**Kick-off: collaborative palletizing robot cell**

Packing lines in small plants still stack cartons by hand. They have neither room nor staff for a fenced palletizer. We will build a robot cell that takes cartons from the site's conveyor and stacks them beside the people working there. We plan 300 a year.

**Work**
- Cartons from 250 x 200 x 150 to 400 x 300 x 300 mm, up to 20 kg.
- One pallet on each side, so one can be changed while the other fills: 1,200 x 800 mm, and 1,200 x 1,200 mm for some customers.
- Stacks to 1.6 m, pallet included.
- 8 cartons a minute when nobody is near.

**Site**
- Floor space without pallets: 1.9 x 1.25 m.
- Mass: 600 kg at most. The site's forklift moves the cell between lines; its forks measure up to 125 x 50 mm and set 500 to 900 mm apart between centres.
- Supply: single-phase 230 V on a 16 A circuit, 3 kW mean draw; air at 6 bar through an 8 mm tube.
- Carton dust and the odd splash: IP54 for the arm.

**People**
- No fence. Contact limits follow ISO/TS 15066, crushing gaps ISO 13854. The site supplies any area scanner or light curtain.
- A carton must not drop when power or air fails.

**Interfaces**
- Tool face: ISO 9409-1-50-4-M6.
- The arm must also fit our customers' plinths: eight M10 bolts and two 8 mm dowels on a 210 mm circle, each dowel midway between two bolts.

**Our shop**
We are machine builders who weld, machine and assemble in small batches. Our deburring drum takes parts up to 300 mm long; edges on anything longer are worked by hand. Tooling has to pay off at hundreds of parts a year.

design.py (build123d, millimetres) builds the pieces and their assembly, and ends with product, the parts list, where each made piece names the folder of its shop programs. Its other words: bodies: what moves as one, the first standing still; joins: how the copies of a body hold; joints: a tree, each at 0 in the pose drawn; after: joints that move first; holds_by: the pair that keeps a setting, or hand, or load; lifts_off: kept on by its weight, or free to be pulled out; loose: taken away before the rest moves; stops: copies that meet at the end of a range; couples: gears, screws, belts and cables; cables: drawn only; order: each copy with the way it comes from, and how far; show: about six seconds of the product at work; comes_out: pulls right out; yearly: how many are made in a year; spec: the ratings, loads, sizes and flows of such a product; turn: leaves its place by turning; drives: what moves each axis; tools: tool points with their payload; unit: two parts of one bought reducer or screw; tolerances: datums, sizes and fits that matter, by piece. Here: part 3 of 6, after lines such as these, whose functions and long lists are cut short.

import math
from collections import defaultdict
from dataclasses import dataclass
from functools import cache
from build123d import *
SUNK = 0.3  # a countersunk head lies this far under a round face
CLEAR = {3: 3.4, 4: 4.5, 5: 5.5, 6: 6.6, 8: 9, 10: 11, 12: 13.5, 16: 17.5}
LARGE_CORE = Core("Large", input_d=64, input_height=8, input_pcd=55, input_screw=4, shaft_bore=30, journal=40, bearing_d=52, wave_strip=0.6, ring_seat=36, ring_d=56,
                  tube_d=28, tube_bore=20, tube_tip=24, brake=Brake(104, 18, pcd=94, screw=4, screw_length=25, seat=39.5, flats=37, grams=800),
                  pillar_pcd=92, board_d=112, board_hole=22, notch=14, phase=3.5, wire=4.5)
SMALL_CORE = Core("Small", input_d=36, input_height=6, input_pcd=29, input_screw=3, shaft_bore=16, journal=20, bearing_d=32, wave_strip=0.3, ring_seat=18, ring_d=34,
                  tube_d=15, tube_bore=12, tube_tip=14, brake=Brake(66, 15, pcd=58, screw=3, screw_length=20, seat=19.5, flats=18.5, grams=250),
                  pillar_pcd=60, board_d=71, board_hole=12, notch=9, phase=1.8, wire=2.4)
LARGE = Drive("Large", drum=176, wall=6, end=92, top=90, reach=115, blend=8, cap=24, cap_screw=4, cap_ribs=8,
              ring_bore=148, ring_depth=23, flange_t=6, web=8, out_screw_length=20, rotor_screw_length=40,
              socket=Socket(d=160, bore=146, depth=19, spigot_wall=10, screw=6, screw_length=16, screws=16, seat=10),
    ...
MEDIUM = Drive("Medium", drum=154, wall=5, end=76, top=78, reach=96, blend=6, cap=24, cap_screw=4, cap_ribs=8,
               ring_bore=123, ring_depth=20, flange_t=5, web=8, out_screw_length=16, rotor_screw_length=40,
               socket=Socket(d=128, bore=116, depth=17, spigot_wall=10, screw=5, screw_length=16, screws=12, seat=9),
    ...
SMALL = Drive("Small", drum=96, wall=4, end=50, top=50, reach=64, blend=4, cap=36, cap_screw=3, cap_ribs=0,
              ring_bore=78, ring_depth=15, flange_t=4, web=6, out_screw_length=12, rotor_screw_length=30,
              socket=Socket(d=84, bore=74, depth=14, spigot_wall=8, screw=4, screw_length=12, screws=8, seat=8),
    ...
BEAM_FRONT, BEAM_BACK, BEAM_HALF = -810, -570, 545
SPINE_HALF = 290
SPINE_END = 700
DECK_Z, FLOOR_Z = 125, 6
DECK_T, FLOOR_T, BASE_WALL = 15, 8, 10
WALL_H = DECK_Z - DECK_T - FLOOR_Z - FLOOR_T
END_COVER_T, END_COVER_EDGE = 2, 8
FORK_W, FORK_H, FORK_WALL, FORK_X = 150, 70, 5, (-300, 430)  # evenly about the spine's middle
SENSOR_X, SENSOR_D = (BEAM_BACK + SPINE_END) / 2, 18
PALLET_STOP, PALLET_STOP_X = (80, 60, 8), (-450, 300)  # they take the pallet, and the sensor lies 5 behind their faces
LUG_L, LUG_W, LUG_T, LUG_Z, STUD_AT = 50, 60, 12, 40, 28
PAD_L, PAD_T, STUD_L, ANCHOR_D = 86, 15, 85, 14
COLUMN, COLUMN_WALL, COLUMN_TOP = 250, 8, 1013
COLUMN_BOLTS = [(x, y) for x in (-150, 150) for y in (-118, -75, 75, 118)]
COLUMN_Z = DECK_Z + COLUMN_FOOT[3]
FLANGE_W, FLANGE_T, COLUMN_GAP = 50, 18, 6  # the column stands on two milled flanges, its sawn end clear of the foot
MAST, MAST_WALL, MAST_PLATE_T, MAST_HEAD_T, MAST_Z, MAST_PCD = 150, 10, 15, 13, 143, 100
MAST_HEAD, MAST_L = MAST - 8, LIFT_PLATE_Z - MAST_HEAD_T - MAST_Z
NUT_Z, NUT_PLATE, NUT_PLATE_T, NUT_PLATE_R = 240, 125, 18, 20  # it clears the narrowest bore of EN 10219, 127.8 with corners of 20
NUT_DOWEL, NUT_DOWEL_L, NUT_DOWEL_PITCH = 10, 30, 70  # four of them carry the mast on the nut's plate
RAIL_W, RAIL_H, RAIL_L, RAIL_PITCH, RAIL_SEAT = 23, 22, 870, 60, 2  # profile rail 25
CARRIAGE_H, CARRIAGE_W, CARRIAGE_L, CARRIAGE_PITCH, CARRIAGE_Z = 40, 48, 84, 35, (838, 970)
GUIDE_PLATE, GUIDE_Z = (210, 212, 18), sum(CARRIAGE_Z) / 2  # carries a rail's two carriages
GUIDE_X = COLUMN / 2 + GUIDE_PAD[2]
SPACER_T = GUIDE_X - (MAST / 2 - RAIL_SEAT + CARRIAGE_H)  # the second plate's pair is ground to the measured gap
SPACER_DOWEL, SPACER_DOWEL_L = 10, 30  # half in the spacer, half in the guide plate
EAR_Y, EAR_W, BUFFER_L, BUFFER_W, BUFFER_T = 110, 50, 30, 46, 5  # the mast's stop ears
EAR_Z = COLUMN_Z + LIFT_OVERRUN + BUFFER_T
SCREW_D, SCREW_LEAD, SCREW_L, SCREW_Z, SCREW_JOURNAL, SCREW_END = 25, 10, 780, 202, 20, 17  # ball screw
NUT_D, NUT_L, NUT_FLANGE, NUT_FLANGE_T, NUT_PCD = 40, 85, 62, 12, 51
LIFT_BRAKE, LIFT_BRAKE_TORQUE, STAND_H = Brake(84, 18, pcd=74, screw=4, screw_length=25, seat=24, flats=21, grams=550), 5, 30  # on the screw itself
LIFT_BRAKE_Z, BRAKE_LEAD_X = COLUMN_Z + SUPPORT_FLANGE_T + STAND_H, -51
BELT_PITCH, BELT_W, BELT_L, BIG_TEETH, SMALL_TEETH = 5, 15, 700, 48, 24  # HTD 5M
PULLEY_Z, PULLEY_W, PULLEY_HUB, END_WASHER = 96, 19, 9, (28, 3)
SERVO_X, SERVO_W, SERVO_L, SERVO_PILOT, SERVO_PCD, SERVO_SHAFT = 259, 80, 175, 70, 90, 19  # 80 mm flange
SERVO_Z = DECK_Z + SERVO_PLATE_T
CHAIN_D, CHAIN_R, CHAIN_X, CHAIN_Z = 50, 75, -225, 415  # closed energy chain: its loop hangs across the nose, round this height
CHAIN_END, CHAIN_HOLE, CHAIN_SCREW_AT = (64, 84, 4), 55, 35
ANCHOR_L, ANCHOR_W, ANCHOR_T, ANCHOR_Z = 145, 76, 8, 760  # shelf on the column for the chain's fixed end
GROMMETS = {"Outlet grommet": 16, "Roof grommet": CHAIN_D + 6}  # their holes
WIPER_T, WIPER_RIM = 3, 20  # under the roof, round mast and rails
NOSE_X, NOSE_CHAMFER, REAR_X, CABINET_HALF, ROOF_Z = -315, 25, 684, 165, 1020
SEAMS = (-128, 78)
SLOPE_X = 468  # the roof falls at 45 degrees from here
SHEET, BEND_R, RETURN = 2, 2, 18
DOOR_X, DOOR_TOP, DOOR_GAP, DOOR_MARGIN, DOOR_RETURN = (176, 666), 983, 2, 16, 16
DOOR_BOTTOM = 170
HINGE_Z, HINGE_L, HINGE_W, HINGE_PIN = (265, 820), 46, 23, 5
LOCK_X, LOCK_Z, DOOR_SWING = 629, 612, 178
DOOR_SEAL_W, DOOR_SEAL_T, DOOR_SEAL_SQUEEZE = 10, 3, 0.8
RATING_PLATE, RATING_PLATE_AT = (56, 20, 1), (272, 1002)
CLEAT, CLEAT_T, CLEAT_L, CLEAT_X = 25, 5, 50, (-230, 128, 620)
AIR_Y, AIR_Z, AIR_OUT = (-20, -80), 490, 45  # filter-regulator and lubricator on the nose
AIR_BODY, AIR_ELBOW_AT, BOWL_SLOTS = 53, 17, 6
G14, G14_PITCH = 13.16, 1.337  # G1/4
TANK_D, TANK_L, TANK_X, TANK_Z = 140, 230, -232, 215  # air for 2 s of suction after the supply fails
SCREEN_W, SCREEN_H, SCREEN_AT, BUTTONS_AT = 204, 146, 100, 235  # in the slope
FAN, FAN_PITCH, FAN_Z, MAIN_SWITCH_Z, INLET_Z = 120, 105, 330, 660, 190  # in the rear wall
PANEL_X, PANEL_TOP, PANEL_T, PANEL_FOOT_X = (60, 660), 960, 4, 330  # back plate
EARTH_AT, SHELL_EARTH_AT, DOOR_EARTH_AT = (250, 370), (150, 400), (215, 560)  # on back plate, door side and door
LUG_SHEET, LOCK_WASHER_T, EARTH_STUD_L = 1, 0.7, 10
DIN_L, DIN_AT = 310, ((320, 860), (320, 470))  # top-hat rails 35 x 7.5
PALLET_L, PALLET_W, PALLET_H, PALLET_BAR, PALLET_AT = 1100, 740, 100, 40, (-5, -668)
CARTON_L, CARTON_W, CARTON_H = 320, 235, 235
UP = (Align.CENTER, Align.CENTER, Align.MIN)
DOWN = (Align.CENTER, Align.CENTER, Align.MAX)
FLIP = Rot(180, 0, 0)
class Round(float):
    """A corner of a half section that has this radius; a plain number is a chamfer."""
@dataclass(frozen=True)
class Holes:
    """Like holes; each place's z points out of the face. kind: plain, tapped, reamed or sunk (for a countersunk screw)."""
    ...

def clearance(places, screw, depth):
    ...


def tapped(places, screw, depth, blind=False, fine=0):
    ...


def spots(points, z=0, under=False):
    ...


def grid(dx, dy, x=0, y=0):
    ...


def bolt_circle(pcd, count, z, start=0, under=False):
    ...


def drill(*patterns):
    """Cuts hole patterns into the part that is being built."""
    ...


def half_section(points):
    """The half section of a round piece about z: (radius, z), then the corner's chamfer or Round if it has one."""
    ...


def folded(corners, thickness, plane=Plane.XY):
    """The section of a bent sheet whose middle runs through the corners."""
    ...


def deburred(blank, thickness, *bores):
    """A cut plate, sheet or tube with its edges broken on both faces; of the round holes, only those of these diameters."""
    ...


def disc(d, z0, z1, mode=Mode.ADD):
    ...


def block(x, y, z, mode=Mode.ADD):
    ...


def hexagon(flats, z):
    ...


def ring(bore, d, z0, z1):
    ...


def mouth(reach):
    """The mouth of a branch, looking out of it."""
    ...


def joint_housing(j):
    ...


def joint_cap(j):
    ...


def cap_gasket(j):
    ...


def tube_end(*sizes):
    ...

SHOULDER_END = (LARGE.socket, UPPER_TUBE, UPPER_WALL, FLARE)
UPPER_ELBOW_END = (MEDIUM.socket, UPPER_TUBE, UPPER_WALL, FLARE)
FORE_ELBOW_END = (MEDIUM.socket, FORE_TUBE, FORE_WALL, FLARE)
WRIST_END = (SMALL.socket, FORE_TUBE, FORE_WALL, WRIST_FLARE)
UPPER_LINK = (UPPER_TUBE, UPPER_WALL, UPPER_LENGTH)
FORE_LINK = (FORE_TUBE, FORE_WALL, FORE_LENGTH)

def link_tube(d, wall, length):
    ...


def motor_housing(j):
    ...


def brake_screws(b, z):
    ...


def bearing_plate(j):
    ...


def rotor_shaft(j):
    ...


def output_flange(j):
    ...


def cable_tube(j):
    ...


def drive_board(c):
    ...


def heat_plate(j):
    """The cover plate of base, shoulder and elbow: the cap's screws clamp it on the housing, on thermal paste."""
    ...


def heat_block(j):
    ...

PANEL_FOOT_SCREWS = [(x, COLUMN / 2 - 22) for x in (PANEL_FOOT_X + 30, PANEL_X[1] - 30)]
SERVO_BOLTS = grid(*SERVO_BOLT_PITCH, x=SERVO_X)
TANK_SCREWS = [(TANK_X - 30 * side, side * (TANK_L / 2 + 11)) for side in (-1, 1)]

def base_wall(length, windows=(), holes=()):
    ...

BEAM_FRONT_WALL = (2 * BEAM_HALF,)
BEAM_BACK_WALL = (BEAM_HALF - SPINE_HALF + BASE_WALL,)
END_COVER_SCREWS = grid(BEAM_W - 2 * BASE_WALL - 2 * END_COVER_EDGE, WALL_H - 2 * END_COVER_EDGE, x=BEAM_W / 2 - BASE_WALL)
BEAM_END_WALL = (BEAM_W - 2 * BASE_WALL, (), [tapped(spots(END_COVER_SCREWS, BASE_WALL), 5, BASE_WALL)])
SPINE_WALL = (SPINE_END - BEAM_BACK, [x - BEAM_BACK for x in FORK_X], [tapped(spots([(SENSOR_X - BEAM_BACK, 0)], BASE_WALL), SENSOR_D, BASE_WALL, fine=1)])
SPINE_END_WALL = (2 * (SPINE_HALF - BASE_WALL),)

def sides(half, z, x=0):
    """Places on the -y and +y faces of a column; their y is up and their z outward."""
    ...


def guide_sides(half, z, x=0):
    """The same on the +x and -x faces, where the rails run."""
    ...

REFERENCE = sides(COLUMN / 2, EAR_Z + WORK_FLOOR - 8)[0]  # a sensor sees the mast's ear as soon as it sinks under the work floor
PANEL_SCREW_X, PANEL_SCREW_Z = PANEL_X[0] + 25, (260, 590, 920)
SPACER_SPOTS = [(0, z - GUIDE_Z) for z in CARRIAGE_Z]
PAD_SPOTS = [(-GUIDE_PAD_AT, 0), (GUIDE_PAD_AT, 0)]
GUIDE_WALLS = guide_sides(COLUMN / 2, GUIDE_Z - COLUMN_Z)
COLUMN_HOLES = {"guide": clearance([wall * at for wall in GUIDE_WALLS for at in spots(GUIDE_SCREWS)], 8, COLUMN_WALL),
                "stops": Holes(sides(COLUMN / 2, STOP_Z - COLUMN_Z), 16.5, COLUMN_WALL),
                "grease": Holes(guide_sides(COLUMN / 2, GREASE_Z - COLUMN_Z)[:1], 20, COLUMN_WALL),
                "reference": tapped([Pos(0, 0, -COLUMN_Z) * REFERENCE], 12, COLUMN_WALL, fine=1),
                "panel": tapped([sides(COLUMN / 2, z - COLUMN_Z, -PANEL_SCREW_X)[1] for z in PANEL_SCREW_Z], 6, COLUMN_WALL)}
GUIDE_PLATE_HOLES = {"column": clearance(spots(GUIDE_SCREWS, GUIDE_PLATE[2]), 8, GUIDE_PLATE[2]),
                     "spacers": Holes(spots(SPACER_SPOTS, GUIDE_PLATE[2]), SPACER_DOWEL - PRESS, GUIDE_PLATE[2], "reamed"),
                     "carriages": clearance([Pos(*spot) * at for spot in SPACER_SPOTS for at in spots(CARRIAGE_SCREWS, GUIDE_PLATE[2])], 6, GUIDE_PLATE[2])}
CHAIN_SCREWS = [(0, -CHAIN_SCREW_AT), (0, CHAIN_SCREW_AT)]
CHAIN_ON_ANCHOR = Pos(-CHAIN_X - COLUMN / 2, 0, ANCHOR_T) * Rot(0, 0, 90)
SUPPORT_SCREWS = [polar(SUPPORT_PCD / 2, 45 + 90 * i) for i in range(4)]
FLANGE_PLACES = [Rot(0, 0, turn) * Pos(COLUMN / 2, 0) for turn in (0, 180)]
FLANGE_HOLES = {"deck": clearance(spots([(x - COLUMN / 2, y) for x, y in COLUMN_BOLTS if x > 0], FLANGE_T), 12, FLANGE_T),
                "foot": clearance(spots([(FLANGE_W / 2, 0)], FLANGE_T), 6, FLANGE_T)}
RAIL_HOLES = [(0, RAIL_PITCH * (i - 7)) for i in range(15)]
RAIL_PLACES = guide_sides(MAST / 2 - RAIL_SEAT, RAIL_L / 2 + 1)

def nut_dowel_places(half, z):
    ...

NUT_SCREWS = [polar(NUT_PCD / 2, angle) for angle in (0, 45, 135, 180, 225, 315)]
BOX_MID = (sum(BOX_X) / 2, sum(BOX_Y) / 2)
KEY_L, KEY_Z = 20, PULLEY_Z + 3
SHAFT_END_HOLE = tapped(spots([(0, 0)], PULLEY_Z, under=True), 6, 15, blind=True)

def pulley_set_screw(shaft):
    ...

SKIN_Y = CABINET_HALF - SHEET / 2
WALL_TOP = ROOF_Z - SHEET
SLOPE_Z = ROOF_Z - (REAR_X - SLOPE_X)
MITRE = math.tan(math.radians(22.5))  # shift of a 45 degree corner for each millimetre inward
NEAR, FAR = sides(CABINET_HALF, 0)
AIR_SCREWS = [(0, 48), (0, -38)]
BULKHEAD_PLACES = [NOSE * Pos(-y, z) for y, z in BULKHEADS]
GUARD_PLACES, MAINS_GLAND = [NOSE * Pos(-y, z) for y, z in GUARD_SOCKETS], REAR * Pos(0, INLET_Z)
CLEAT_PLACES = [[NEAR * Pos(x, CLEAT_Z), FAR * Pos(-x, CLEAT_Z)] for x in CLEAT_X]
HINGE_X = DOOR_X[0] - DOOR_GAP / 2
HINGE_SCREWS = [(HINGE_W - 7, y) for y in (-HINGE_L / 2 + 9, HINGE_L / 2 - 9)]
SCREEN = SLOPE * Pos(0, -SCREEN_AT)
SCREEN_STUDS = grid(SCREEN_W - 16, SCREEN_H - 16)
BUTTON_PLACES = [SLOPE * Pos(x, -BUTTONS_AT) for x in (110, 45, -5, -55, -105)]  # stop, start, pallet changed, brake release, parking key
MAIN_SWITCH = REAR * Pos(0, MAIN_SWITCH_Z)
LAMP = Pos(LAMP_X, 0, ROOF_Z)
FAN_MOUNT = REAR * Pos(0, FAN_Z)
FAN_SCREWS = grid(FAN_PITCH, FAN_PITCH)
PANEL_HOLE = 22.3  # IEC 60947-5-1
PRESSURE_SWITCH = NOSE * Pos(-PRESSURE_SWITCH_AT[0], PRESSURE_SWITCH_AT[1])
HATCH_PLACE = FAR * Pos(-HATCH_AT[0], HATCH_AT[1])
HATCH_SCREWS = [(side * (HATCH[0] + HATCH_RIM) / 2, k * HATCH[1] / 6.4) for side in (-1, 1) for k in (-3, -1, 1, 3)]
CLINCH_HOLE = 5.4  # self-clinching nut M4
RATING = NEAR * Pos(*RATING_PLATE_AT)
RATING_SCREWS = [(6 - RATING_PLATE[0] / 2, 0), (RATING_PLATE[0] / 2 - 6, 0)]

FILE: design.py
def make_rating_plate():
    with BuildPart() as plate:
        with BuildSketch():
            RectangleRounded(*RATING_PLATE[:2], 2)
            with Locations(*RATING_SCREWS):
                Circle(CLEAR[4] / 2, mode=Mode.SUBTRACT)
        extrude(amount=RATING_PLATE[2])
    return plate.part


def make_cabinet_panel():
    x = (SEAMS[1] - SEAMS[0] - SHEET) / 2
    with BuildPart() as panel:
        extrude(folded([(-x, RETURN), (-x, SHEET / 2), (x, SHEET / 2), (x, RETURN)], SHEET), WALL_TOP - DECK_Z, dir=(0, 0, 1))
    return panel.part


def door_outline(grow=0):
    """As (x, z): its clipped corner runs parallel to the roof's slope."""
    (x0, x1), top = (DOOR_X[0] - grow, DOOR_X[1] + grow), DOOR_TOP + grow
    line = SLOPE_X + ROOF_Z - (DOOR_MARGIN + 12 - grow) * math.sqrt(2)
    step = x1 - 3 * SHEET + grow * (MITRE - 1)
    return [(x0, DOOR_BOTTOM - grow), (x1, DOOR_BOTTOM - grow), (x1, line - step), (step, line - step), (line - top, top), (x0, top)]


def cabinet_side(way):
    """way: -1 for the side with the door, 1 for the far one with its vents."""
    seam, rear, y = SEAMS[1] + SHEET / 2, REAR_X - SHEET, way * SKIN_Y
    with BuildPart() as side:
        extrude(folded([(seam, way * (CABINET_HALF - RETURN)), (seam, y), (rear, y)], SHEET, Plane.XY.offset(DECK_Z)), WALL_TOP - DECK_Z, dir=(0, 0, 1))
        with BuildSketch(Plane.XZ) as corner:
            Polygon((SEAMS[1], WALL_TOP), (SLOPE_X - SHEET * MITRE, WALL_TOP), (rear, SLOPE_Z - SHEET * MITRE), (rear, DECK_Z), (REAR_X + 9, DECK_Z),
                    (REAR_X + 9, ROOF_Z + 9), (SEAMS[1], ROOF_Z + 9), align=None)
            fillet([v for v in corner.vertices() if SEAMS[1] < v.X < REAR_X and v.Y > DECK_Z + 1], BEND_R)
        extrude(amount=2 * CABINET_HALF, both=True, mode=Mode.SUBTRACT)
        with BuildSketch(Plane.XZ):
            if way < 0:
                Polygon(*door_outline(DOOR_GAP), align=None)
            else:
                with Locations((470, 760)), GridLocations(70, 16, 3, 7):
                    SlotOverall(56, 6)
        extrude(amount=2 * CABINET_HALF, both=True, mode=Mode.SUBTRACT)
        drill(clearance([pair[way > 0] for pair in CLEAT_PLACES[1:]], 5, SHEET))
        if way < 0:
            drill(clearance([NEAR * Pos(HINGE_X - x, z + dz) for z in HINGE_Z for x, dz in HINGE_SCREWS] + [RATING * at for at in spots(RATING_SCREWS)], 4, SHEET))
    return side.part


def mast_way(play):
    """The mast's outline with its rails, and this much play all round."""
    with BuildSketch() as way:
        RectangleRounded(MAST + 2 * play, MAST + 2 * play, 2 * MAST_WALL + play)
        RectangleRounded(MAST + 2 * (RAIL_H - RAIL_SEAT + play), RAIL_W + 2 * play, play)
    return way.sketch


def make_mast_wiper():
    with BuildPart() as wiper:
        with BuildSketch():
            RectangleRounded(MAST + 2 * (RAIL_H + WIPER_RIM), MAST + 2 * WIPER_RIM, WIPER_RIM)
            add(mast_way(0.5), mode=Mode.SUBTRACT)
        extrude(amount=WIPER_T)
    return wiper.part


def hood_blank():
    mid = SHEET / 2
    path = [(NOSE_X, ROOF_Z - mid), (SLOPE_X - mid * MITRE, ROOF_Z - mid), (REAR_X - mid, SLOPE_Z - mid * MITRE), (REAR_X - mid, DECK_Z)]
    with BuildPart() as hood:
        extrude(folded(path, SHEET, Plane.XZ), CABINET_HALF, both=True)
        chamfer(hood.edges().filter_by(Axis.Z).group_by(Axis.X)[0], NOSE_CHAMFER)
        with BuildSketch(Plane.XY.offset(ROOF_Z)):  # for the mast and the energy chain
            add(mast_way(5))
            with Locations((CHAIN_X, BOX_MID[1])):
                Circle(GROMMETS["Roof grommet"] / 2)
        extrude(amount=-SHEET, mode=Mode.SUBTRACT)
        with Locations(SCREEN):
            Box(SCREEN_W - 28, SCREEN_H - 28, 4 * SHEET, mode=Mode.SUBTRACT)
        drill(Holes([*BUTTON_PLACES, MAIN_SWITCH, LAMP], PANEL_HOLE, SHEET), Holes([FAN_MOUNT], FAN - 6, SHEET), Holes([MAINS_GLAND], 20.3, SHEET),
              clearance([SCREEN * at for at in spots(SCREEN_STUDS)] + [FAN_MOUNT * at for at in spots(FAN_SCREWS)], 4, SHEET))
    return hood.part


def make_cabinet_hood():
    return deburred(hood_blank(), SHEET)


LOCK = NEAR * Pos(LOCK_X, LOCK_Z)


def door_blank():
    x0, x1, back = DOOR_X[0] + SHEET / 2, DOOR_X[1] - SHEET / 2, DOOR_RETURN - CABINET_HALF
    with BuildPart() as door:
        extrude(folded([(x0, back), (x0, -SKIN_Y), (x1, -SKIN_Y), (x1, back)], SHEET, Plane.XY.offset(DOOR_BOTTOM)), DOOR_TOP - DOOR_BOTTOM, dir=(0, 0, 1))
        with BuildSketch(Plane.XZ):
            Polygon(*door_outline(), align=None)
        extrude(amount=2 * CABINET_HALF, mode=Mode.INTERSECT)
        drill(clearance([NEAR * Pos(HINGE_X + x, z + dz) for z in HINGE_Z for x, dz in HINGE_SCREWS], 4, SHEET), Holes([LOCK], PANEL_HOLE, SHEET))
    return door.part


def make_cabinet_door():
    return deburred(door_blank(), SHEET)


def make_door_seal():  # behind the gap round the door, whose returns press it aside
    with BuildPart() as seal:
        with BuildSketch():
            Polygon(*door_outline(DOOR_SEAL_W), align=None)
            Polygon(*door_outline(-DOOR_SEAL_SQUEEZE), align=None, mode=Mode.SUBTRACT)
        extrude(amount=-DOOR_SEAL_T)
    return seal.part


KEEPER_W, KEEPER_T = 30, 3
DOOR_BUFFER, DOOR_BUFFER_ROOM = (16, 50, 3), 2  # foam on the keeper: it takes up coat and play, and pushes the unlocked door ajar


def make_door_buffer():
    with BuildPart() as buffer:
        Box(*DOOR_BUFFER, align=UP)
    return buffer.part


def make_door_keeper():  # the door shuts on its buffer, the lock's tongue passes behind
    with BuildPart() as keeper:
        with BuildSketch() as outline:
            Rectangle(KEEPER_W, 60, align=(Align.MAX, Align.CENTER))
            fillet(outline.vertices().group_by(Axis.X)[0], 8)
        extrude(amount=KEEPER_T)
    return keeper.part


def hinge_leaf(moving):
    """The pin runs along y over x = 0; the door's leaf lies at +x and has the middle knuckle."""
    side, third = (1 if moving else -1), HINGE_L / 6
    knuckles = [(0.1 - third, third - 0.1)] if moving else [(-HINGE_L / 2, -third), (third, HINGE_L / 2)]
    with BuildPart() as leaf:
        block((side * (HINGE_PIN + 0.5), side * HINGE_W), (-HINGE_L / 2, HINGE_L / 2), (0, 2))
        for y0, y1 in knuckles:
            block((side * 1.5, side * HINGE_W), (y0, y1), (0, 2))
            with Locations(Pos(0, (y0 + y1) / 2, HINGE_PIN - 0.5) * Rot(90, 0, 0)):
                Cylinder(HINGE_PIN - 0.6, y1 - y0)
        with Locations(Pos(0, 0, HINGE_PIN - 0.5) * Rot(90, 0, 0)):
            Cylinder(HINGE_PIN / 2 + 0.04 * moving, HINGE_L, mode=Mode.SUBTRACT if moving else Mode.ADD)
        drill(clearance(spots([(side * x, y) for x, y in HINGE_SCREWS], 2), 4, 2))
    return leaf.part


LOCK_GRIP, TONGUE_T, TONGUE_W, TONGUE_RAMP = DOOR_RETURN + DOOR_BUFFER_ROOM + KEEPER_T, 3, 18, (6, 2)


def make_cam_lock():
    with BuildPart() as barrel:
        disc(28, 0, 4)
        chamfer(barrel.edges().sort_by(Axis.Z)[-1], 2)
        disc(22, 0.1 - LOCK_GRIP, 0)
        Hole(7.04)
        disc(17.1, 1, 4, Mode.SUBTRACT)
    return barrel.part


LOCK_SCREW = tapped(spots([(0, 0)], -LOCK_GRIP - TONGUE_T + 0.2, under=True), 5, 9, blind=True)

def make_cam_lock_plug():
    with BuildPart() as plug:
        disc(14, -LOCK_GRIP, 1.05)
        disc(17, 1.05, 4)
        disc(17, 4, 19)
        with BuildSketch(Plane.XY.offset(5)):  # the wing knob, which is also the door's pull
            SlotOverall(46, 8)
        extrude(amount=14)
        block((-4, 4), (-1, 1), (16, 19), Mode.SUBTRACT)  # key slot
        Box(8, 8, LOCK_GRIP + TONGUE_T - 0.2, align=DOWN)  # square that drives the tongue
        drill(LOCK_SCREW)
    return plug.part


def make_cam_lock_tongue():
    with BuildPart() as tongue:
        with BuildSketch(Plane.XY.offset(-LOCK_GRIP)):
            with Locations((16, 0)):
                SlotOverall(50, TONGUE_W)
            Rectangle(8.1, 8.1, mode=Mode.SUBTRACT)
        extrude(amount=-TONGUE_T)
        with BuildSketch(Plane.YZ.offset(12)):  # ramps that draw the door in
            for side in (-1, 1):
                y, (run, rise) = side * TONGUE_W / 2, TONGUE_RAMP
                Polygon(*[(y, -LOCK_GRIP), (y - side * run, -LOCK_GRIP), (y, -LOCK_GRIP - rise)][::side], align=None)
        extrude(amount=40, mode=Mode.SUBTRACT)
    return tongue.part


# ================================================================ fittings of the cabinet; each stands on its wall at z = 0
def panel_part(thread, behind, steps):
    """A round fitting with a threaded neck; steps are its (diameter, height) in front of the wall."""
    with BuildPart() as part:
        disc(thread, -behind, 0)
        z = 0
        for d, h in steps:
            disc(d, z, z + h)
            z += h
        fillet(part.edges().sort_by(Axis.Z)[-1], min(steps[-1][0], steps[-1][1]) / 4)
    return part.part


def gland(thread, flats, height, bore):
    with BuildPart() as part:
        disc(thread, -10, 0)
        extrude(hexagon(flats, 0), 4)
        disc(flats - 3, 4, height)
        chamfer(part.edges().sort_by(Axis.Z)[-1], height / 8)
        Hole(bore / 2)
    return part.part


def make_guard_socket():
    with BuildPart() as socket:
        add(panel_part(20, 10, [(18, 10), (22, 16)]))  # with its cap on
        extrude(hexagon(24, 0), 4)
    return socket.part


def make_parking_key_switch():
    with BuildPart() as switch:
        add(panel_part(22, 40, [(29, 8), (20, 10)]))
        block((-4, 4), (-1, 1), (12, 18), Mode.SUBTRACT)  # key slot
    return switch.part


def make_signal_lamp_lens():
    with BuildPart() as lens:
        revolve(half_section([(0, 16), (21, 16), (21, 36, Round(17)), (0, 36)]), Axis.Z)
    return lens.part


def make_signal_lamp():
    with BuildPart() as lamp:
        disc(22, -18, 0)
        disc(44, 0, 16)
    return lamp.part


def make_main_switch():
    with BuildPart() as switch:
        add(panel_part(22, 45, [(48, 6), (34, 8)]))
        block((-5, 5), (-22, 22), (12, 30))
    return switch.part


def make_touch_screen():
    with BuildPart() as screen:
        with BuildSketch():
            RectangleRounded(SCREEN_W, SCREEN_H, 6)
        extrude(amount=6)
        block((-77, 77), (-44, 44), (5.5, 6), Mode.SUBTRACT)
        Box(SCREEN_W - 30, SCREEN_H - 30, 32, align=DOWN)
        with Locations(*SCREEN_STUDS):
            Cylinder(2, 9, align=DOWN)
    return screen.part


def make_cabinet_fan():
    with BuildPart() as fan:
        with BuildSketch():
            RectangleRounded(FAN, FAN, 6)
            Circle(FAN / 2 - 3, mode=Mode.SUBTRACT)
            with Locations(*FAN_SCREWS):
                Circle(CLEAR[4] / 2, mode=Mode.SUBTRACT)
        extrude(amount=25)
        disc(44, 0, 23)
        with PolarLocations(0, 4):
            Box(FAN / 2 - 1, 4, 2, align=(Align.MIN, Align.CENTER, Align.MIN))
        for i in range(7):
            with Locations(Rot(0, 0, 360 * i / 7) * Pos(37, 0, 13) * Rot(35, 0, 0)):
                Box(34, 24, 1.5)
    return fan.part


def make_fan_filter():
    with BuildPart() as grille:
        with BuildSketch():
            RectangleRounded(FAN + 6, FAN + 6, 6)
            with GridLocations(1, 9, 1, 10):
                SlotOverall(88, 5, mode=Mode.SUBTRACT)
            with Locations(*FAN_SCREWS):
                Circle(CLEAR[4] / 2, mode=Mode.SUBTRACT)
        extrude(amount=6)
    return grille.part


AIR_PITCH = (AIR_Y[0] - AIR_Y[1]) / 2
UPRIGHT = Rot(-90, 0, 0)  # z up, for what stands on a wall whose y is up
AIR_INLET, AIR_OUTLET = (Pos(side * (AIR_PITCH + AIR_BODY / 2), 0, AIR_OUT) * Rot(0, 90 * side, 0) for side in (-1, 1))
AIR_PORTS = Holes([AIR_INLET, AIR_OUTLET], G14, 11, "tapped", fine=G14_PITCH)


def make_air_unit():
    """Filter-regulator at -x and lubricator at +x, on their wall bracket; the air flows toward +x."""
    with BuildPart() as unit:
        block((-8, 8), (-48, 58), (0, 4))
        block((-4, 4), (-20, 20), (0, AIR_OUT + 20))
        for x in (-AIR_PITCH, AIR_PITCH):
            with BuildSketch(Plane(Pos(x, -22, AIR_OUT) * UPRIGHT)):
                RectangleRounded(AIR_BODY, AIR_BODY, 9)
            extrude(amount=44)
        with Locations(Pos(-AIR_PITCH, 22, AIR_OUT) * UPRIGHT):
            Cone(22, 19, 14, align=UP)
        with Locations(Pos(AIR_PITCH, 22, AIR_OUT) * UPRIGHT):
            Cylinder(9, 26, align=UP)  # sight dome
        with Locations((-AIR_PITCH, 0, AIR_OUT + 26)):
            Cylinder(18, 14, align=UP)  # gauge
        with Locations(Pos(0, 0, AIR_OUT) * Rot(0, 90, 0)):
            Hole(4)
        drill(clearance(spots(AIR_SCREWS, 4), 5, 4), AIR_PORTS)
    return unit.part


def air_elbow(height, reach):
    """From G1/4 to a push-in port for tube 8, which looks along +x at this height."""
    with BuildPart() as part:
        disc(G14, -9, 0)
        extrude(hexagon(17, 0), 5)
        disc(16, 5, height + 9)
        fillet(part.edges().sort_by(Axis.Z)[-1], 1.5)
        with Locations(Pos(0, 0, height) * mouth(reach)):
            Cylinder(7, reach, align=DOWN)
            Cylinder(3, reach, align=DOWN, mode=Mode.SUBTRACT)
            Cylinder(4, 12, align=DOWN, mode=Mode.SUBTRACT)
        disc(7, -9, height + 4, Mode.SUBTRACT)
    return part.part


AIR_ELBOW = (AIR_ELBOW_AT, 22)


def make_air_shut_off_valve():
    with BuildPart() as valve:
        add(air_elbow(38, 26))
        with Locations(Pos(0, 0, 19) * UPRIGHT):
            Cylinder(7, 14, align=UP)
        block((-2, 2), (14, 26), (7, 31))  # handle, with the eye for a padlock
        with Locations(Pos(0, 20, 25) * mouth(0)):
            Hole(2.5)
    return valve.part


def make_air_unit_knob():
    with BuildPart() as knob:
        Cone(17, 15.5, 54, align=UP)
        with PolarLocations(17, 12):
            Cylinder(1.6, 54, align=UP, mode=Mode.SUBTRACT)
    return knob.part


def air_bowl(drain):
    tip = [(5, -76), (5, -88), (3, -88), (3, -102), (0, -102)] if drain else [(0, -76)]
    with BuildPart() as bowl:
        revolve(half_section([(0, 0), (22, 0), (21, -76, Round(12)), *tip]), Axis.Z)
        for i in range(BOWL_SLOTS):  # sight slots of its guard
            with BuildSketch(Plane(Rot(0, 0, 360 * (i + 0.5) / BOWL_SLOTS) * Pos(0, 0, -36) * mouth(19.5))):
                SlotOverall(46, 7)
            extrude(amount=3, mode=Mode.SUBTRACT)
    return bowl.part


TANK_PORTS = [Pos(TANK_X, -60, TANK_Z) * Rot(0, -45 * side, 0) * Pos(0, 0, TANK_D / 2 + 15) for side in (1, -1)]  # inlet, outlet


def make_air_tank():
    with BuildPart() as tank:
        with Locations(Pos(TANK_X, 0, TANK_Z) * Rot(90, 0, 0)):
            Cylinder(TANK_D / 2, TANK_L)
        fillet(tank.edges().filter_by(GeomType.CIRCLE), TANK_D / 4)
        for x, y in TANK_SCREWS:
            leg = math.copysign(TANK_L / 2 - 40, y)
            block((TANK_X - 42, TANK_X + 42), (leg, leg + math.copysign(3, y)), (DECK_Z, TANK_Z - 50))
            block((TANK_X - 42, TANK_X + 42), (leg, y + math.copysign(9, y)), (DECK_Z, DECK_Z + 3))
        with Locations(*TANK_PORTS):
            Cylinder(9, 20, align=DOWN)
        with Locations(Pos(TANK_X, TANK_L / 2, TANK_Z + 20) * UPRIGHT):  # behind the hatch: the cock that vents the tank, and drains it by a dip tube
            Cylinder(7, 22, align=UP)
            with Locations((0, -12, 12)):
                Box(24, 12, 4)
        drill(clearance(spots(TANK_SCREWS, DECK_Z + 3), 6, 3), Holes(TANK_PORTS, 8, 12, blind=True))
    return tank.part


PRESSURE_SWITCH_HOLE = tapped(spots([(0, 0)], under=True), 5, 10, blind=True)


def make_pressure_switch():
    with BuildPart() as switch:
        Box(44, 30, 28, align=UP)
        with Locations(*[Pos(side * 22, 0, 18) * Rot(0, 90 * side, 0) for side in (-1, 1)]):  # the air passes through
            Cylinder(7, 10, align=UP)
            Cylinder(4, 10, align=UP, mode=Mode.SUBTRACT)
        drill(PRESSURE_SWITCH_HOLE)
    return switch.part


# ================================================================ electrics on the back plate; x to the rear, y up, z toward the door
PANEL = Pos(0, COLUMN / 2, 0) * Rot(90, 0, 0)
UNITS = {  # middle, width, height, depth, what it is, grams
    "Joint power supply": ((565, 340), 178, 278, 64, "enclosed power supply 230 V to 48 V, 62 A, 3000 W, with fan", 4000),
    "Robot controller": ((275, 665), 220, 130, 62, "robot controller 24 V 30 W with CAN master and 32 I/O", 1500),
    "Lift servo drive": ((425, 665), 55, 160, 165, "servo drive 230 V 750 W with safe torque off, safely limited speed, braking transistor and two brake outputs", 1200),
    "Braking resistor": ((385, 285), 80, 165, 40, "braking chopper 54 V with resistor 1 ohm, 300 W mean, 3 kW peak, and thermal cut-out", 1100),
    "Lift braking resistor": ((555, 715), 165, 60, 30, "aluminium-cased braking resistor 50 ohm, 200 W mean, 3 kW peak, with thermal cut-out", 550),
    "Valve manifold": ((570, 610), 100, 60, 50, "manifold G1/4, 24 V 3 W: two double-solenoid suction valves that stay as last set, and a blow-off valve, normally shut", 700)}
MODULES = {  # rail, along it, width, height, depth, what it is, grams
    "Circuit breaker": (0, -134, 36, 82, 70, "circuit breaker 2 pole C16, 230 V", 220),
    "Control power supply": (0, -79, 63, 125, 112, "rail power supply 230 V to 24 V, 10 A, 240 W", 1000),
    "PLC": (0, 32, 150, 90, 80, "PLC 24 V with 16 inputs and 16 outputs", 550),
    "Safety controller": (0, 131, 45, 100, 112, "safety controller 24 V 6 W, PL d, with safe speed, position and torque monitoring of six axes, "
                          "CANopen Safety, an input for an 8.2 kohm edge, 12 safe inputs and 4 safe outputs", 400),
    "Safety relay": (1, -130, 45, 100, 112, "safety relay 24 V for stop button and safety controller, two channels, with instant and delayed contacts and feedback", 350),
    **{name: (1, x, 45, 80, 92, "contactor 32 A with mirror contact, 24 V coil with suppressor", 500) for name, x in (("Contactor", -83), ("Second contactor", -36))},
    "Terminal blocks": (1, 42, 104, 56, 44, "row of 20 terminal blocks 6 mm2 with earth blocks, fuses for 24 V, and one of 2 A, slow, for the brake feed", 300),
    "Joint supply breaker": (1, 115, 36, 82, 70, "DC circuit breaker 2 pole C32, 60 V", 240)}
DIN_SCREWS = [(-DIN_L / 2 + 15, 0), (DIN_L / 2 - 15, 0)]


def unit_screws(w, h):
    return grid(w - 20, h + 14) if w > 80 else [(0, -h / 2 - 7), (0, h / 2 + 7)]


PANEL_HOLES = tapped([PANEL * Pos(x + dx, y + dy) for (x, y), w, h, *_ in UNITS.values() for dx, dy in unit_screws(w, h)]
                     + [PANEL * Pos(x + dx, y) for x, y in DIN_AT for dx, _ in DIN_SCREWS], 4, PANEL_T)
EARTH = PANEL * Pos(*EARTH_AT)
SHELL_EARTH, DOOR_EARTH = (NEAR * Pos(*at, -SHEET) * FLIP for at in (SHELL_EARTH_AT, DOOR_EARTH_AT))
PANEL_FIXINGS = {"column": clearance([PANEL * Pos(PANEL_SCREW_X, z, -PANEL_T) * FLIP for z in PANEL_SCREW_Z], 6, PANEL_T),
                 "deck": clearance(spots(PANEL_FOOT_SCREWS, DECK_Z + PANEL_T), 6, PANEL_T)}


def make_back_plate():
    y, z, (x0, x1) = COLUMN / 2 + PANEL_T / 2, DECK_Z + PANEL_T / 2, PANEL_X
    corner, notch = SLOPE_X + ROOF_Z - 50, COLUMN_Z + FLANGE_T + 25
    with BuildPart() as plate:
        extrude(folded([(y - 38, z), (y, z), (y, PANEL_TOP)], PANEL_T, Plane.YZ.offset(x0)), x1 - x0, dir=(1, 0, 0))
        with BuildSketch(Plane.XZ):
            Polygon((x0, notch), (PANEL_FOOT_X, notch), (PANEL_FOOT_X, DECK_Z), (x1, DECK_Z), (x1, corner - x1), (corner - PANEL_TOP, PANEL_TOP), (x0, PANEL_TOP), align=None)
        extrude(amount=-CABINET_HALF, mode=Mode.INTERSECT)
        drill(PANEL_HOLES, clearance([EARTH], 6, PANEL_T), *PANEL_FIXINGS.values())
    return plate.part


def cased_unit(name):
    _, w, h, d, *_ = UNITS[name]
    with BuildPart() as unit:
        Box(w, h, d, align=UP)
        Box(w, h + 28, 2, align=UP)  # mounting ears
        block((6 - w / 2, w / 2 - 6), (4 - h / 2, 18 - h / 2), (d, d + 8))  # terminals
        with Locations((0, 12, d)), GridLocations(1, 8, 1, int((h - 44) / 8)):  # vents
            Box(w - 20, 3, 2, mode=Mode.SUBTRACT)
        drill(clearance(spots(unit_screws(w, h), 2), 4, 2))
    return unit.part


def make_din_rail():
    with BuildPart() as rail:
        with BuildSketch(Plane.YZ):
            half = [(13.5, 0), (13.5, 6.5), (17.5, 6.5), (17.5, 7.5), (12.5, 7.5), (12.5, 1)]
            Polygon(*half, *[(-y, z) for y, z in reversed(half)], align=None)
        extrude(amount=DIN_L / 2, both=True)
        drill(clearance(spots(DIN_SCREWS, 1), 4, 1))
    return rail.part


def din_module(name):
    _, _, w, h, d, *_ = MODULES[name]
    with BuildPart() as module:
        block((-w / 2, w / 2), (-h / 2, h / 2), (3, 0.7 * d))
        block((-w / 2, w / 2), (12 - h / 2, h / 2 - 12), (3, d))
        block((-w, w), (-17, 17), (0, 7.5), Mode.SUBTRACT)  # two catches snap over the rail's lips
        block((-w, w), (-17.5, 17.5), (6.5, 7.5), Mode.SUBTRACT)
        for side in (-1, 1):
            block((-w, w), (side * 19, side * 20), (0, 18), Mode.SUBTRACT)
            block((-w, w), (side * 16.5, side * 17.5), (7.5, 18), Mode.SUBTRACT)
        with Locations((0, 0, 0.7 * d)), GridLocations(10, h - 12, int(w / 10), 2):  # terminals
            Cylinder(2.5, 8, mode=Mode.SUBTRACT)
    return module.part


def make_earth_stud():
    with BuildPart() as stud:
        disc(6, 0, EARTH_STUD_L)
    return stud.part


def make_earth_lock_washer():
    return ring(6.4, 11, 0, LOCK_WASHER_T)


def make_earth_lug():
    """Its barrel points along +y."""
    with BuildPart() as lug:
        with BuildSketch():
            Circle(5.5)
            Rectangle(5, 10, align=(Align.CENTER, Align.MIN))
            Circle(3.2, mode=Mode.SUBTRACT)
        extrude(amount=LUG_SHEET)
        with Locations(Pos(0, 8, 2.8) * UPRIGHT):
            Cylinder(2.8, 9, align=UP)
            Cylinder(1.5, 9, align=UP, mode=Mode.SUBTRACT)
    return lug.part


def make_pallet_sensor():
    with BuildPart() as sensor:
        disc(SENSOR_D, -45, 0)
        disc(SENSOR_D - 6, -55, -45)
        extrude(hexagon(24, 0), 3)
    return sensor.part


# ================================================================ the work
def make_pallet():
    x, y, deck = PALLET_L / 2, PALLET_W / 2, PALLET_H - PALLET_BAR
    with BuildPart() as pallet:
        for middle in (PALLET_BAR / 2 - y, 0, y - PALLET_BAR / 2):
            block((-x, x), (middle - PALLET_BAR / 2, middle + PALLET_BAR / 2), (0, PALLET_H))
        for side in (-1, 1):
            block((side * x, side * (x - 80)), (-y, y), (deck, PALLET_H))
        with Locations((0, 0, PALLET_H)), GridLocations(94, 1, 10, 1):
            Box(66, PALLET_W, 18, align=DOWN)
    return pallet.part


def make_carton():
    with BuildPart() as carton:
        Box(CARTON_L, CARTON_W, CARTON_H, align=UP)
        chamfer(carton.edges(), 2)
        block((-CARTON_L, CARTON_L), (-1, 1), (CARTON_H - 1.5, CARTON_H), Mode.SUBTRACT)  # between the flaps
    return carton.part


# ================================================================ standard fasteners
CAP_HEAD = {3: (5.5, 2.5), 4: (7, 3), 5: (8.5, 4), 6: (10, 5), 8: (13, 6), 10: (16, 8), 12: (18, 10), 16: (24, 14)}  # diameter, key
LOW_KEY = {3: 2, 4: 2.5, 5: 3, 6: 4}
NUTS = {4: (7, 3.2), 5: (8, 4.7), 6: (10, 5.2), 16: (24, 14.8)}  # across flats, height
WASHER_T, HEAVY_WASHER_T = 1.6, 3  # ISO 7089 and DIN 7349, M6


@cache
def screw(standard):
    """A screw by its standard's name, such as "ISO4762 M6x30"."""
    kind, size = standard.split()
    d, length = (int(n) for n in size[1:].split("x"))
    r, tip = d / 2, min(0.1 * d, 0.6)
    if kind == "ISO4762":
        head, key, top = [(r, 0), (CAP_HEAD[d][0] / 2, 0), (CAP_HEAD[d][0] / 2, d, d / 10)], CAP_HEAD[d][1], d
    elif kind == "ISO7380":
        head, key, top = [(r, 0), (0.95 * d, 0), (0.95 * d, 0.1 * d), (0.75 * d, 0.35 * d), (0.4 * d, 0.55 * d)], LOW_KEY[d], 0.55 * d
    elif kind == "ISO10642":
        head, key, top = [(r, -0.62 * d), (1.12 * d, 0)], LOW_KEY[d], 0
    else:
        head, key, top = [(r, 0)], r if kind == "ISO4026" else 0, 0
    with BuildPart() as part:
        revolve(half_section([(0, -length), (r, -length, tip), *head, (0, top)]), Axis.Z)
        if key:
            extrude(hexagon(key, top), -0.45 * d, mode=Mode.SUBTRACT)
    return part.part


def nut(thread, flats, height):
    with BuildPart() as part:
        extrude(hexagon(flats, 0), height)
        Hole(thread / 2)
    return part.part


def make_washer_m6():
    return ring(6.4, 12, 0, WASHER_T)


def make_clinch_nut():
    with BuildPart() as part:
        disc(7.9, 0, 2)
        disc(CLINCH_HOLE, -0.9, 0)
        Hole(2)
    return part.part


def dowel(d, length):
    with BuildPart() as pin:
        disc(d, 0, length)
        chamfer(pin.edges().filter_by(GeomType.CIRCLE), d / 10)
    return pin.part


def diamond_pin(j):
    """Where it stands out of the output flange it is relieved toward the pilot and away from it (along x), so it sets only the angle."""
    d, length = j.reducer.dowel
    with BuildPart() as pin:
        add(dowel(d, length))
        with BuildSketch(Plane.XY.offset(j.web)):
            Circle(d)
            Polygon((0.35 * d, 0), (0, 0.75 * d), (-0.35 * d, 0), (0, -0.75 * d), align=None, mode=Mode.SUBTRACT)
        extrude(amount=length, mode=Mode.SUBTRACT)
    return pin.part


# ================================================================ the pieces of each family
def make_large_joint_housing():
    return joint_housing(LARGE)


def make_large_joint_cap():
    return joint_cap(LARGE)


def make_large_cap_gasket():
    return cap_gasket(LARGE)


def make_large_motor_housing():
    return motor_housing(LARGE)


def make_large_rotor_shaft():
    return rotor_shaft(LARGE)


def make_large_output_flange():
    return output_flange(LARGE)


def make_large_cable_tube():
    return cable_tube(LARGE)


def make_medium_joint_housing():
    return joint_housing(MEDIUM)


def make_medium_joint_cap():
    return joint_cap(MEDIUM)


def make_medium_cap_gasket():
    return cap_gasket(MEDIUM)


def make_medium_motor_housing():
    return motor_housing(MEDIUM)


def make_medium_rotor_shaft():
    return rotor_shaft(MEDIUM)


def make_medium_output_flange():
    return output_flange(MEDIUM)


def make_medium_cable_tube():
    return cable_tube(MEDIUM)


def make_small_joint_housing():
    return joint_housing(SMALL)


def make_small_joint_cap():
    return joint_cap(SMALL)


def make_small_cap_gasket():
    return cap_gasket(SMALL)


def make_small_motor_housing():
    return motor_housing(SMALL)


def make_small_rotor_shaft():
    return rotor_shaft(SMALL)


def make_small_output_flange():
    return output_flange(SMALL)


def make_small_cable_tube():
    return cable_tube(SMALL)


def make_large_bearing_plate():
    return bearing_plate(LARGE)


def make_large_drive_board():
    return drive_board(LARGE_CORE)


def make_large_cover_plate():
    return heat_plate(LARGE)


def make_medium_cover_plate():
    return heat_plate(MEDIUM)


def make_large_heat_block():
    return heat_block(LARGE)


def make_medium_heat_block():
    return heat_block(MEDIUM)


def make_small_bearing_plate():
    return bearing_plate(SMALL)


def make_small_drive_board():
    return drive_board(SMALL_CORE)


def make_shoulder_tube_end():
    return tube_end(*SHOULDER_END)


def make_upper_elbow_tube_end():
    return tube_end(*UPPER_ELBOW_END)


def make_fore_elbow_tube_end():
    return tube_end(*FORE_ELBOW_END)


def make_wrist_tube_end():
    return tube_end(*WRIST_END)


def make_upper_arm_tube():
    return link_tube(*UPPER_LINK)


def make_forearm_tube():
    return link_tube(*FORE_LINK)


def make_beam_front_wall():
    return deburred(base_wall(*BEAM_FRONT_WALL), BASE_WALL)


def make_beam_back_wall():
    return base_wall(*BEAM_BACK_WALL)


def make_beam_end_wall():
    return base_wall(*BEAM_END_WALL)


def make_spine_wall():
    return deburred(base_wall(*SPINE_WALL), BASE_WALL)


def make_spine_end_wall():
    return deburred(base_wall(*SPINE_END_WALL), BASE_WALL)


def make_cabinet_door_side():
    return deburred(cabinet_side(-1), SHEET)


def make_cabinet_vent_side():
    return deburred(cabinet_side(1), SHEET)


# ================================================================ where each copy goes, in the order of assembly
PLACES, BODIES, JOINS = defaultdict(list), {"base": []}, []
HERE, X, Y, Z = Location(), Vector(1, 0, 0), Vector(0, 1, 0), Vector(0, 0, 1)


def point(at, *xyz):
    return [round(v, 3) for v in (at * Pos(*xyz or (0, 0, 0))).position]


def heading(at, way=Z):
    return [round(v, 6) + 0.0 for v in (at * Pos(way)).position - at.position]


class Bench:
    """A group that is built up step by step. Places and ways are given in its frame."""

    def __init__(self, body, at=HERE):
        self.body, self.at, self.steps = body, at, []

    def place(self, piece, at=HERE, body=None):
        PLACES[piece].append(self.at * at)
        name = f"{piece}-{len(PLACES[piece])}"
        BODIES.setdefault(body or self.body, []).append(name)
        return name

    def step(self, names, way, travel):
        self.steps.append({"put": names, "from": heading(self.at, way), "travel": travel})

    def put(self, piece, *places, way=None, travel=60, body=None, join=None, to=()):
        """Puts copies in along way, or else each along its own z (backward, if travel is negative), and joins them to others."""
        names, by_way = [], defaultdict(list)
        for at in places or (HERE,):
            names.append(self.place(piece, at, body))
            by_way[tuple(way or Vector(heading(at)) * math.copysign(1, travel))].append(names[-1])
            JOINS.extend([names[-1], other, join] for other in to)
        for along, alike in by_way.items():
            self.step(alike, Vector(along), abs(travel))
        return names

    def mount(self, name, group, way, travel):
        self.steps.append({"group": name, "steps": group.steps})
        self.step(["@" + name], way, travel)


def heads(*patterns):
    """Where the screws of these holes sit."""
    return [at * Pos(0, 0, -SUNK * (h.kind == "sunk")) for h in patterns for at in h.places]


def behind(at, wall):
    return at * Pos(0, 0, -wall) * FLIP


def upright(x, y, z, turn):
    """For a flat plate that stands on edge: its x runs along turn."""
    return Pos(x, y, z) * Rot(0, 0, turn) * Rot(90, 0, 0)


def washed_screws(bench, name, places, washer="Washer M6", thickness=WASHER_T):
    bench.put(washer, *places)
    bench.put(name, *[at * Pos(0, 0, thickness) for at in places])


def keyed_pulley(bench, name, body, shaft):
    bench.put(f"{name} key", Pos(shaft / 2, 0, KEY_Z), way=X, travel=25, body=body)
    bench.put(f"{name} pulley", travel=-50, body=body)
    bench.put("Pulley set screw", pulley_set_screw(shaft), travel=20, body=body)
    bench.put("Shaft end washer", *SHAFT_END_HOLE.places, body=body)
    bench.put("Shaft end screw", *[at * Pos(0, 0, END_WASHER[1]) for at in SHAFT_END_HOLE.places], body=body)


def earth_point(bench, at, last, travel=60):
    """A lug on a serrated washer, on bare metal."""
    for name, z in (("Earth lock washer", 0), ("Earth lug", LOCK_WASHER_T), (last, LOCK_WASHER_T + LUG_SHEET)):
        bench.put(name, at * Pos(0, 0, z), travel=travel)


cell = Bench("base")

# ---------------------------------------------------------------- base: MAG fillet welds, then powder coated
wall_z = FLOOR_Z + FLOOR_T + WALL_H / 2
floor = cell.put("Floor plate", Pos(0, 0, FLOOR_Z))
weld = dict(way=Z, travel=150, join="weld", to=floor)
front = cell.put("Beam front wall", upright(BEAM_FRONT, -BEAM_HALF, wall_z, 90), **weld)
backs = cell.put("Beam back wall", upright(BEAM_BACK - BASE_WALL, -BEAM_HALF, wall_z, 90), upright(BEAM_BACK, BEAM_HALF, wall_z, -90), **weld)
beam_ends = [upright(BEAM_FRONT + BASE_WALL, BASE_WALL - BEAM_HALF, wall_z, 0), upright(BEAM_BACK - BASE_WALL, BEAM_HALF - BASE_WALL, wall_z, 180)]
ends = cell.put("Beam end wall", *beam_ends, **weld)
spine_sides = [upright(BEAM_BACK, BASE_WALL - SPINE_HALF, wall_z, 0), upright(SPINE_END, SPINE_HALF - BASE_WALL, wall_z, 180)]
spines = cell.put("Spine wall", *spine_sides, **weld)
rear = cell.put("Spine end wall", upright(SPINE_END - BASE_WALL, BASE_WALL - SPINE_HALF, wall_z, 90), **weld)
cell.put("Fork pocket", *[upright(x, 0, wall_z, 0) for x in FORK_X], travel=900, join="weld", to=spines)
deck = cell.put("Deck plate", Pos(0, 0, DECK_Z - DECK_T), join="weld", to=front + backs + ends + spines + rear)
corners = [Pos(BEAM_FRONT, side * (BEAM_HALF - LUG_W / 2)) * Rot(0, 0, 180) for side in (-1, 1)]
corners += [Pos(SPINE_END, side * (SPINE_HALF - LUG_W / 2 - BASE_WALL)) for side in (-1, 1)]
for corner, wall in zip(corners, 2 * front + 2 * rear):
    cell.put("Levelling lug", corner * Pos(0, 0, LUG_Z), travel=100, join="weld", to=[wall])
for wall, at, way in zip(spines, sides(SPINE_HALF, wall_z), (1, -1)):
    cell.put("Pallet stop", *[at * Pos(way * x, 0) for x in PALLET_STOP_X], join="weld", to=[wall])
cell.put("Cabinet cleat", *[Pos(x, side * (CABINET_HALF - SHEET), DECK_Z) * Rot(0, 0, 90 + 90 * side) for x in CLEAT_X for side in (-1, 1)], join="weld", to=deck)
cell.put("Beam end cover", *[at * Pos(0, 0, BASE_WALL) for at in beam_ends])
cell.put("Cabinet screw", *[at * p for at in beam_ends for p in spots(END_COVER_SCREWS, BASE_WALL + END_COVER_T)])
studs = [corner * Pos(STUD_AT, 0) for corner in corners]
cell.put("Floor pad", *[corner * Pos(4, 0) for corner in corners], travel=-60)
for at, out in zip(studs, (-X, -X, X, X)):
    cell.put("Levelling nut", at * Pos(0, 0, LUG_Z - NUTS[16][1]), way=out, travel=100)
cell.put("Levelling stud", *[at * Pos(0, 0, STUD_L + 0.5) for at in studs], travel=130)
cell.put("Levelling nut", *[at * Pos(0, 0, LUG_Z + LUG_T) for at in studs], travel=90)
cell.put("Pallet sensor", *[at * Pos(SENSOR_X - BEAM_BACK, 0, BASE_WALL) for at in spine_sides], travel=80)

# ---------------------------------------------------------------- lift
mast = Bench("mast")
tube = mast.put("Lift mast", Pos(0, 0, MAST_Z))
mast.put("Mast head", Pos(0, 0, MAST_Z + MAST_L), join="weld", to=tube)
ears = {side: mast.put("Stop ear", Rot(0, 0, 90 * side) * Pos(MAST / 2, 0, EAR_Z), way=Y * side, join="weld", to=tube) for side in (-1, 1)}
nut_plate = mast.put("Nut plate", Pos(0, 0, NUT_Z), travel=-120)
mast.put("Nut plate dowel", *nut_dowel_places(MAST / 2 - NUT_DOWEL_L, NUT_Z), join="press", to=tube + nut_plate)
for z in (EAR_Z - BUFFER_T, EAR_Z + MAST_PLATE_T):
    for side, ear in ears.items():
        mast.put("Stop buffer", Pos(0, side * (EAR_Y - BUFFER_L / 2), z), way=Y * side, join="glue", to=ear)
rails = [Pos(0, 0, MAST_Z) * at for at in RAIL_PLACES]
mast.put("Profile rail", *rails)
mast.put("Rail screw", *[rail * at for rail in rails for at in spots(RAIL_HOLES, RAIL_H - 9)])
for z in CARRIAGE_Z:
    mast.put("Rail carriage", *guide_sides(MAST / 2 - RAIL_SEAT, z), way=Z, travel=270, body="base")
mast.step([mast.place("Ball screw", body="ball screw"), mast.place("Ball nut", Pos(0, 0, NUT_Z))], -Z, 900)
mast.put("Nut screw", *spots(NUT_SCREWS, NUT_Z - NUT_FLANGE_T, under=True), travel=150)
stand = Bench("base")
stand.put("Brake stand", Pos(0, 0, LIFT_BRAKE_Z - STAND_H))
stand.step([stand.place("Lift brake", Pos(0, 0, LIFT_BRAKE_Z)), stand.place("Lift brake disc", Pos(0, 0, LIFT_BRAKE_Z), "ball screw")], Z, 60)
stand.put("Large brake screw", *brake_screws(LIFT_BRAKE, LIFT_BRAKE_Z + LIFT_BRAKE.h))
mast.mount("lift brake", stand, -Z, 130)
mast.step([mast.place("Screw support", Pos(0, 0, COLUMN_Z), "base"), mast.place("Screw support rings", Pos(0, 0, COLUMN_Z), "ball screw")], -Z, 100)
JOINS.append(["Screw support rings-1", "Ball screw-1", "press"])  # the unit's lock nut draws its rings against the screw's shoulder

lift = Bench("base")
ON_COLUMN = Pos(0, 0, COLUMN_Z)
ANCHOR = Pos(-COLUMN / 2, CHAIN_R, ANCHOR_Z) * Rot(0, 0, 180)
CHAIN_FIXED = ANCHOR * CHAIN_ON_ANCHOR
column = lift.put("Lift column", ON_COLUMN)
lift.put("Column flange", *[ON_COLUMN * at for at in FLANGE_PLACES], travel=-60, join="weld", to=column)
stop_places = [ON_COLUMN * at for at in heads(COLUMN_HOLES["stops"])]
lift.put("Stop nut", *stop_places, join="weld", to=column)
lift.put("Guide pad", *[ON_COLUMN * wall * at for wall in GUIDE_WALLS for at in spots(PAD_SPOTS)], join="weld", to=column)
lift.put("Chain anchor", ANCHOR, way=-X, join="weld", to=column)
lift.put("Column foot", Pos(0, 0, DECK_Z), travel=-60)
lift.put("Nut screw", *[ON_COLUMN * flange * at for flange in FLANGE_PLACES for at in heads(FLANGE_HOLES["foot"])])

lift.mount("mast", mast, Z, 950)
for side, at in zip(("rear", "front"), guide_sides(GUIDE_X, GUIDE_Z)):
    guide = Bench("base", at)
    plate = guide.put("Guide plate")
    for spot in SPACER_SPOTS:  # a gauge bar in both grooves keeps them in line under the press
        pin = guide.put("Spacer dowel", Pos(*spot, -SPACER_DOWEL_L / 2), travel=-40, join="press", to=plate)
        guide.put("Carriage spacer", Pos(*spot, -SPACER_T), travel=-40, join="press", to=pin)
    lift.mount(side + " guide", guide, Vector(heading(at)), 60)
    lift.put("Guide screw", *[at * p for p in heads(GUIDE_PLATE_HOLES["column"])])
    lift.put("Carriage screw", *[at * p for p in heads(GUIDE_PLATE_HOLES["carriages"])])
# The support's screws are tightened with the mast lowered, so the nut centres it.
washed_screws(lift, "Support screw", spots(SUPPORT_SCREWS, DECK_Z, under=True), "Heavy washer M6", HEAVY_WASHER_T)
lift.put("Stop screw", *[at * Pos(0, 0, NUTS[16][1]) for at in stop_places])
lift.put("Lift reference sensor", REFERENCE)
lift.put("Chain end", CHAIN_FIXED)
lift.put("Chain screw", *[CHAIN_FIXED * at for at in spots(CHAIN_SCREWS, CHAIN_END[2])])
keyed_pulley(lift, "Screw", "ball screw", SCREW_END)
cell.mount("lift", lift, Z, 100)
cell.put("Column bolt", *spots(COLUMN_BOLTS, COLUMN_Z + FLANGE_T))
cell.put("Air tank", way=-X, travel=200)
cell.put("Back plate screw", *spots(TANK_SCREWS, DECK_Z + 3))

SERVO = Pos(SERVO_X, 0)
servo = Bench("base", SERVO)
servo.put("Servo plate", Pos(0, 0, DECK_Z))
servo.step([servo.place("Lift servo", Pos(0, 0, SERVO_Z)), servo.place("Lift servo shaft", body="lift motor")], Z, 60)
servo.put("Servo screw", *bolt_circle(SERVO_PCD, 4, SERVO_Z + 10, 45), travel=200)
keyed_pulley(servo, "Motor", "lift motor", SERVO_SHAFT)
cell.mount("lift drive", servo, Z, 100)
# The belt goes down with the column, hung on the screw's pulley. With the servo plate slid toward the column, a hand in the deck's opening hooks it
# over the motor pulley's flange; then the plate is drawn back and screwed down.
cell.steps.append({"put": [cell.place("Timing belt", Pos(0, 0, PULLEY_Z + (PULLEY_W - BELT_W) / 2))], "in_place": "wound"})
washed_screws(cell, "Nut screw", spots(SERVO_BOLTS, SERVO_Z))

# ---------------------------------------------------------------- electrics
panel = Bench("base")
panel.put("Back plate")
for name, ((x, y), w, h, *_) in UNITS.items():
    panel.put(name, PANEL * Pos(x, y), travel=200)
    panel.put("Panel screw with thread lock", *[PANEL * Pos(x, y) * at for at in spots(unit_screws(w, h), 2)], travel=200)
din_rails = panel.put("DIN rail", *[PANEL * Pos(*at) for at in DIN_AT], travel=200)
panel.put("Panel screw with thread lock", *[PANEL * Pos(*rail) * at for rail in DIN_AT for at in spots(DIN_SCREWS, 1)], travel=200)
for name, (rail, x, *_) in MODULES.items():
    panel.put(name, PANEL * Pos(*DIN_AT[rail]) * Pos(x, 0), travel=40, join="snap", to=[din_rails[rail]])
earth_point(panel, EARTH, "Earth screw", 200)
panel.put("Earth nut", behind(EARTH, PANEL_T))
cell.mount("electrics", panel, Z, 950)
cell.put("Back plate screw", *heads(*PANEL_FIXINGS.values()), travel=25)

# ---------------------------------------------------------------- cabinet: spot welds on the returns, stitch welds under the hood
shell = Bench("base")
nose = shell.put("Cabinet nose")
panels = shell.put("Cabinet panel", *[Pos(sum(SEAMS) / 2, side * CABINET_HALF, DECK_Z) * Rot(0, 0, 90 + 90 * side) for side in (-1, 1)], way=X, join="weld", to=nose)
near = shell.put("Cabinet door side", way=X, join="weld", to=panels[:1])
far = shell.put("Cabinet vent side", way=X, join="weld", to=panels[1:])
hood = shell.put("Cabinet hood", way=(X + Z).normalized(), travel=300, join="weld", to=nose + panels + near + far)
KEEPER = upright(REAR_X - SHEET, LOCK_GRIP - CABINET_HALF, LOCK_Z, 0)
keeper = shell.put("Door keeper", KEEPER, way=-X, travel=80, join="weld", to=hood)
shell.put("Hatch nut", *[behind(HATCH_PLACE * at, SHEET) for at in spots(HATCH_SCREWS)], travel=10, join="press", to=nose)
shell.put("Earth stud", SHELL_EARTH, join="weld", to=near)
earth_point(shell, SHELL_EARTH, "Earth nut")
shell.put("Roof grommet", Pos(CHAIN_X, BOX_MID[1], ROOF_Z), join="press", to=hood)
shell.put("Mast wiper", Pos(0, 0, WALL_TOP - WIPER_T), travel=-30, join="glue", to=hood)
shell.put("Door buffer", KEEPER * Pos(DOOR_BUFFER[0] / 2 + 3 - KEEPER_W, 0, KEEPER_T), way=-X, travel=40, join="glue", to=keeper)
shell.put("Door seal", NEAR * Pos(0, 0, -SHEET), travel=-8, join="glue", to=near)
shell.put("Rating plate", RATING)
shell.put("Hinge screw", *[RATING * at for at in spots(RATING_SCREWS, RATING_PLATE[2])])
shell.put("Nut M4", *[behind(RATING * at, SHEET) for at in spots(RATING_SCREWS)])
shell.put("Pressure switch", behind(PRESSURE_SWITCH, SHEET))
shell.put("Cabinet screw", PRESSURE_SWITCH)
shell.step([shell.place("Signal lamp", LAMP), shell.place("Signal lamp lens", LAMP)], Z, 60)
for name, places in (("Bulkhead fitting", BULKHEAD_PLACES), ("Guard socket", GUARD_PLACES), ("Cable gland", [MAINS_GLAND]), ("Emergency stop button", BUTTON_PLACES[:1]),
                     ("Push button", BUTTON_PLACES[1:3]), ("Brake release button", BUTTON_PLACES[3:4]), ("Parking key switch", BUTTON_PLACES[4:]),
                     ("Main switch", [MAIN_SWITCH]), ("Touch screen", [SCREEN]), ("Fan filter", [FAN_MOUNT])):
    shell.put(name, *places, travel=90)
for name, places in (("Bulkhead nut", BULKHEAD_PLACES), ("Gland nut", [*GUARD_PLACES, MAINS_GLAND]), ("Panel nut", [*BUTTON_PLACES, MAIN_SWITCH, LAMP]),
                     ("Nut M4", [SCREEN * at for at in spots(SCREEN_STUDS)]), ("Cabinet fan", [FAN_MOUNT])):
    shell.put(name, *[behind(at, SHEET) for at in places])
shell.put("Fan screw", *[FAN_MOUNT * at for at in spots(FAN_SCREWS, 6)])
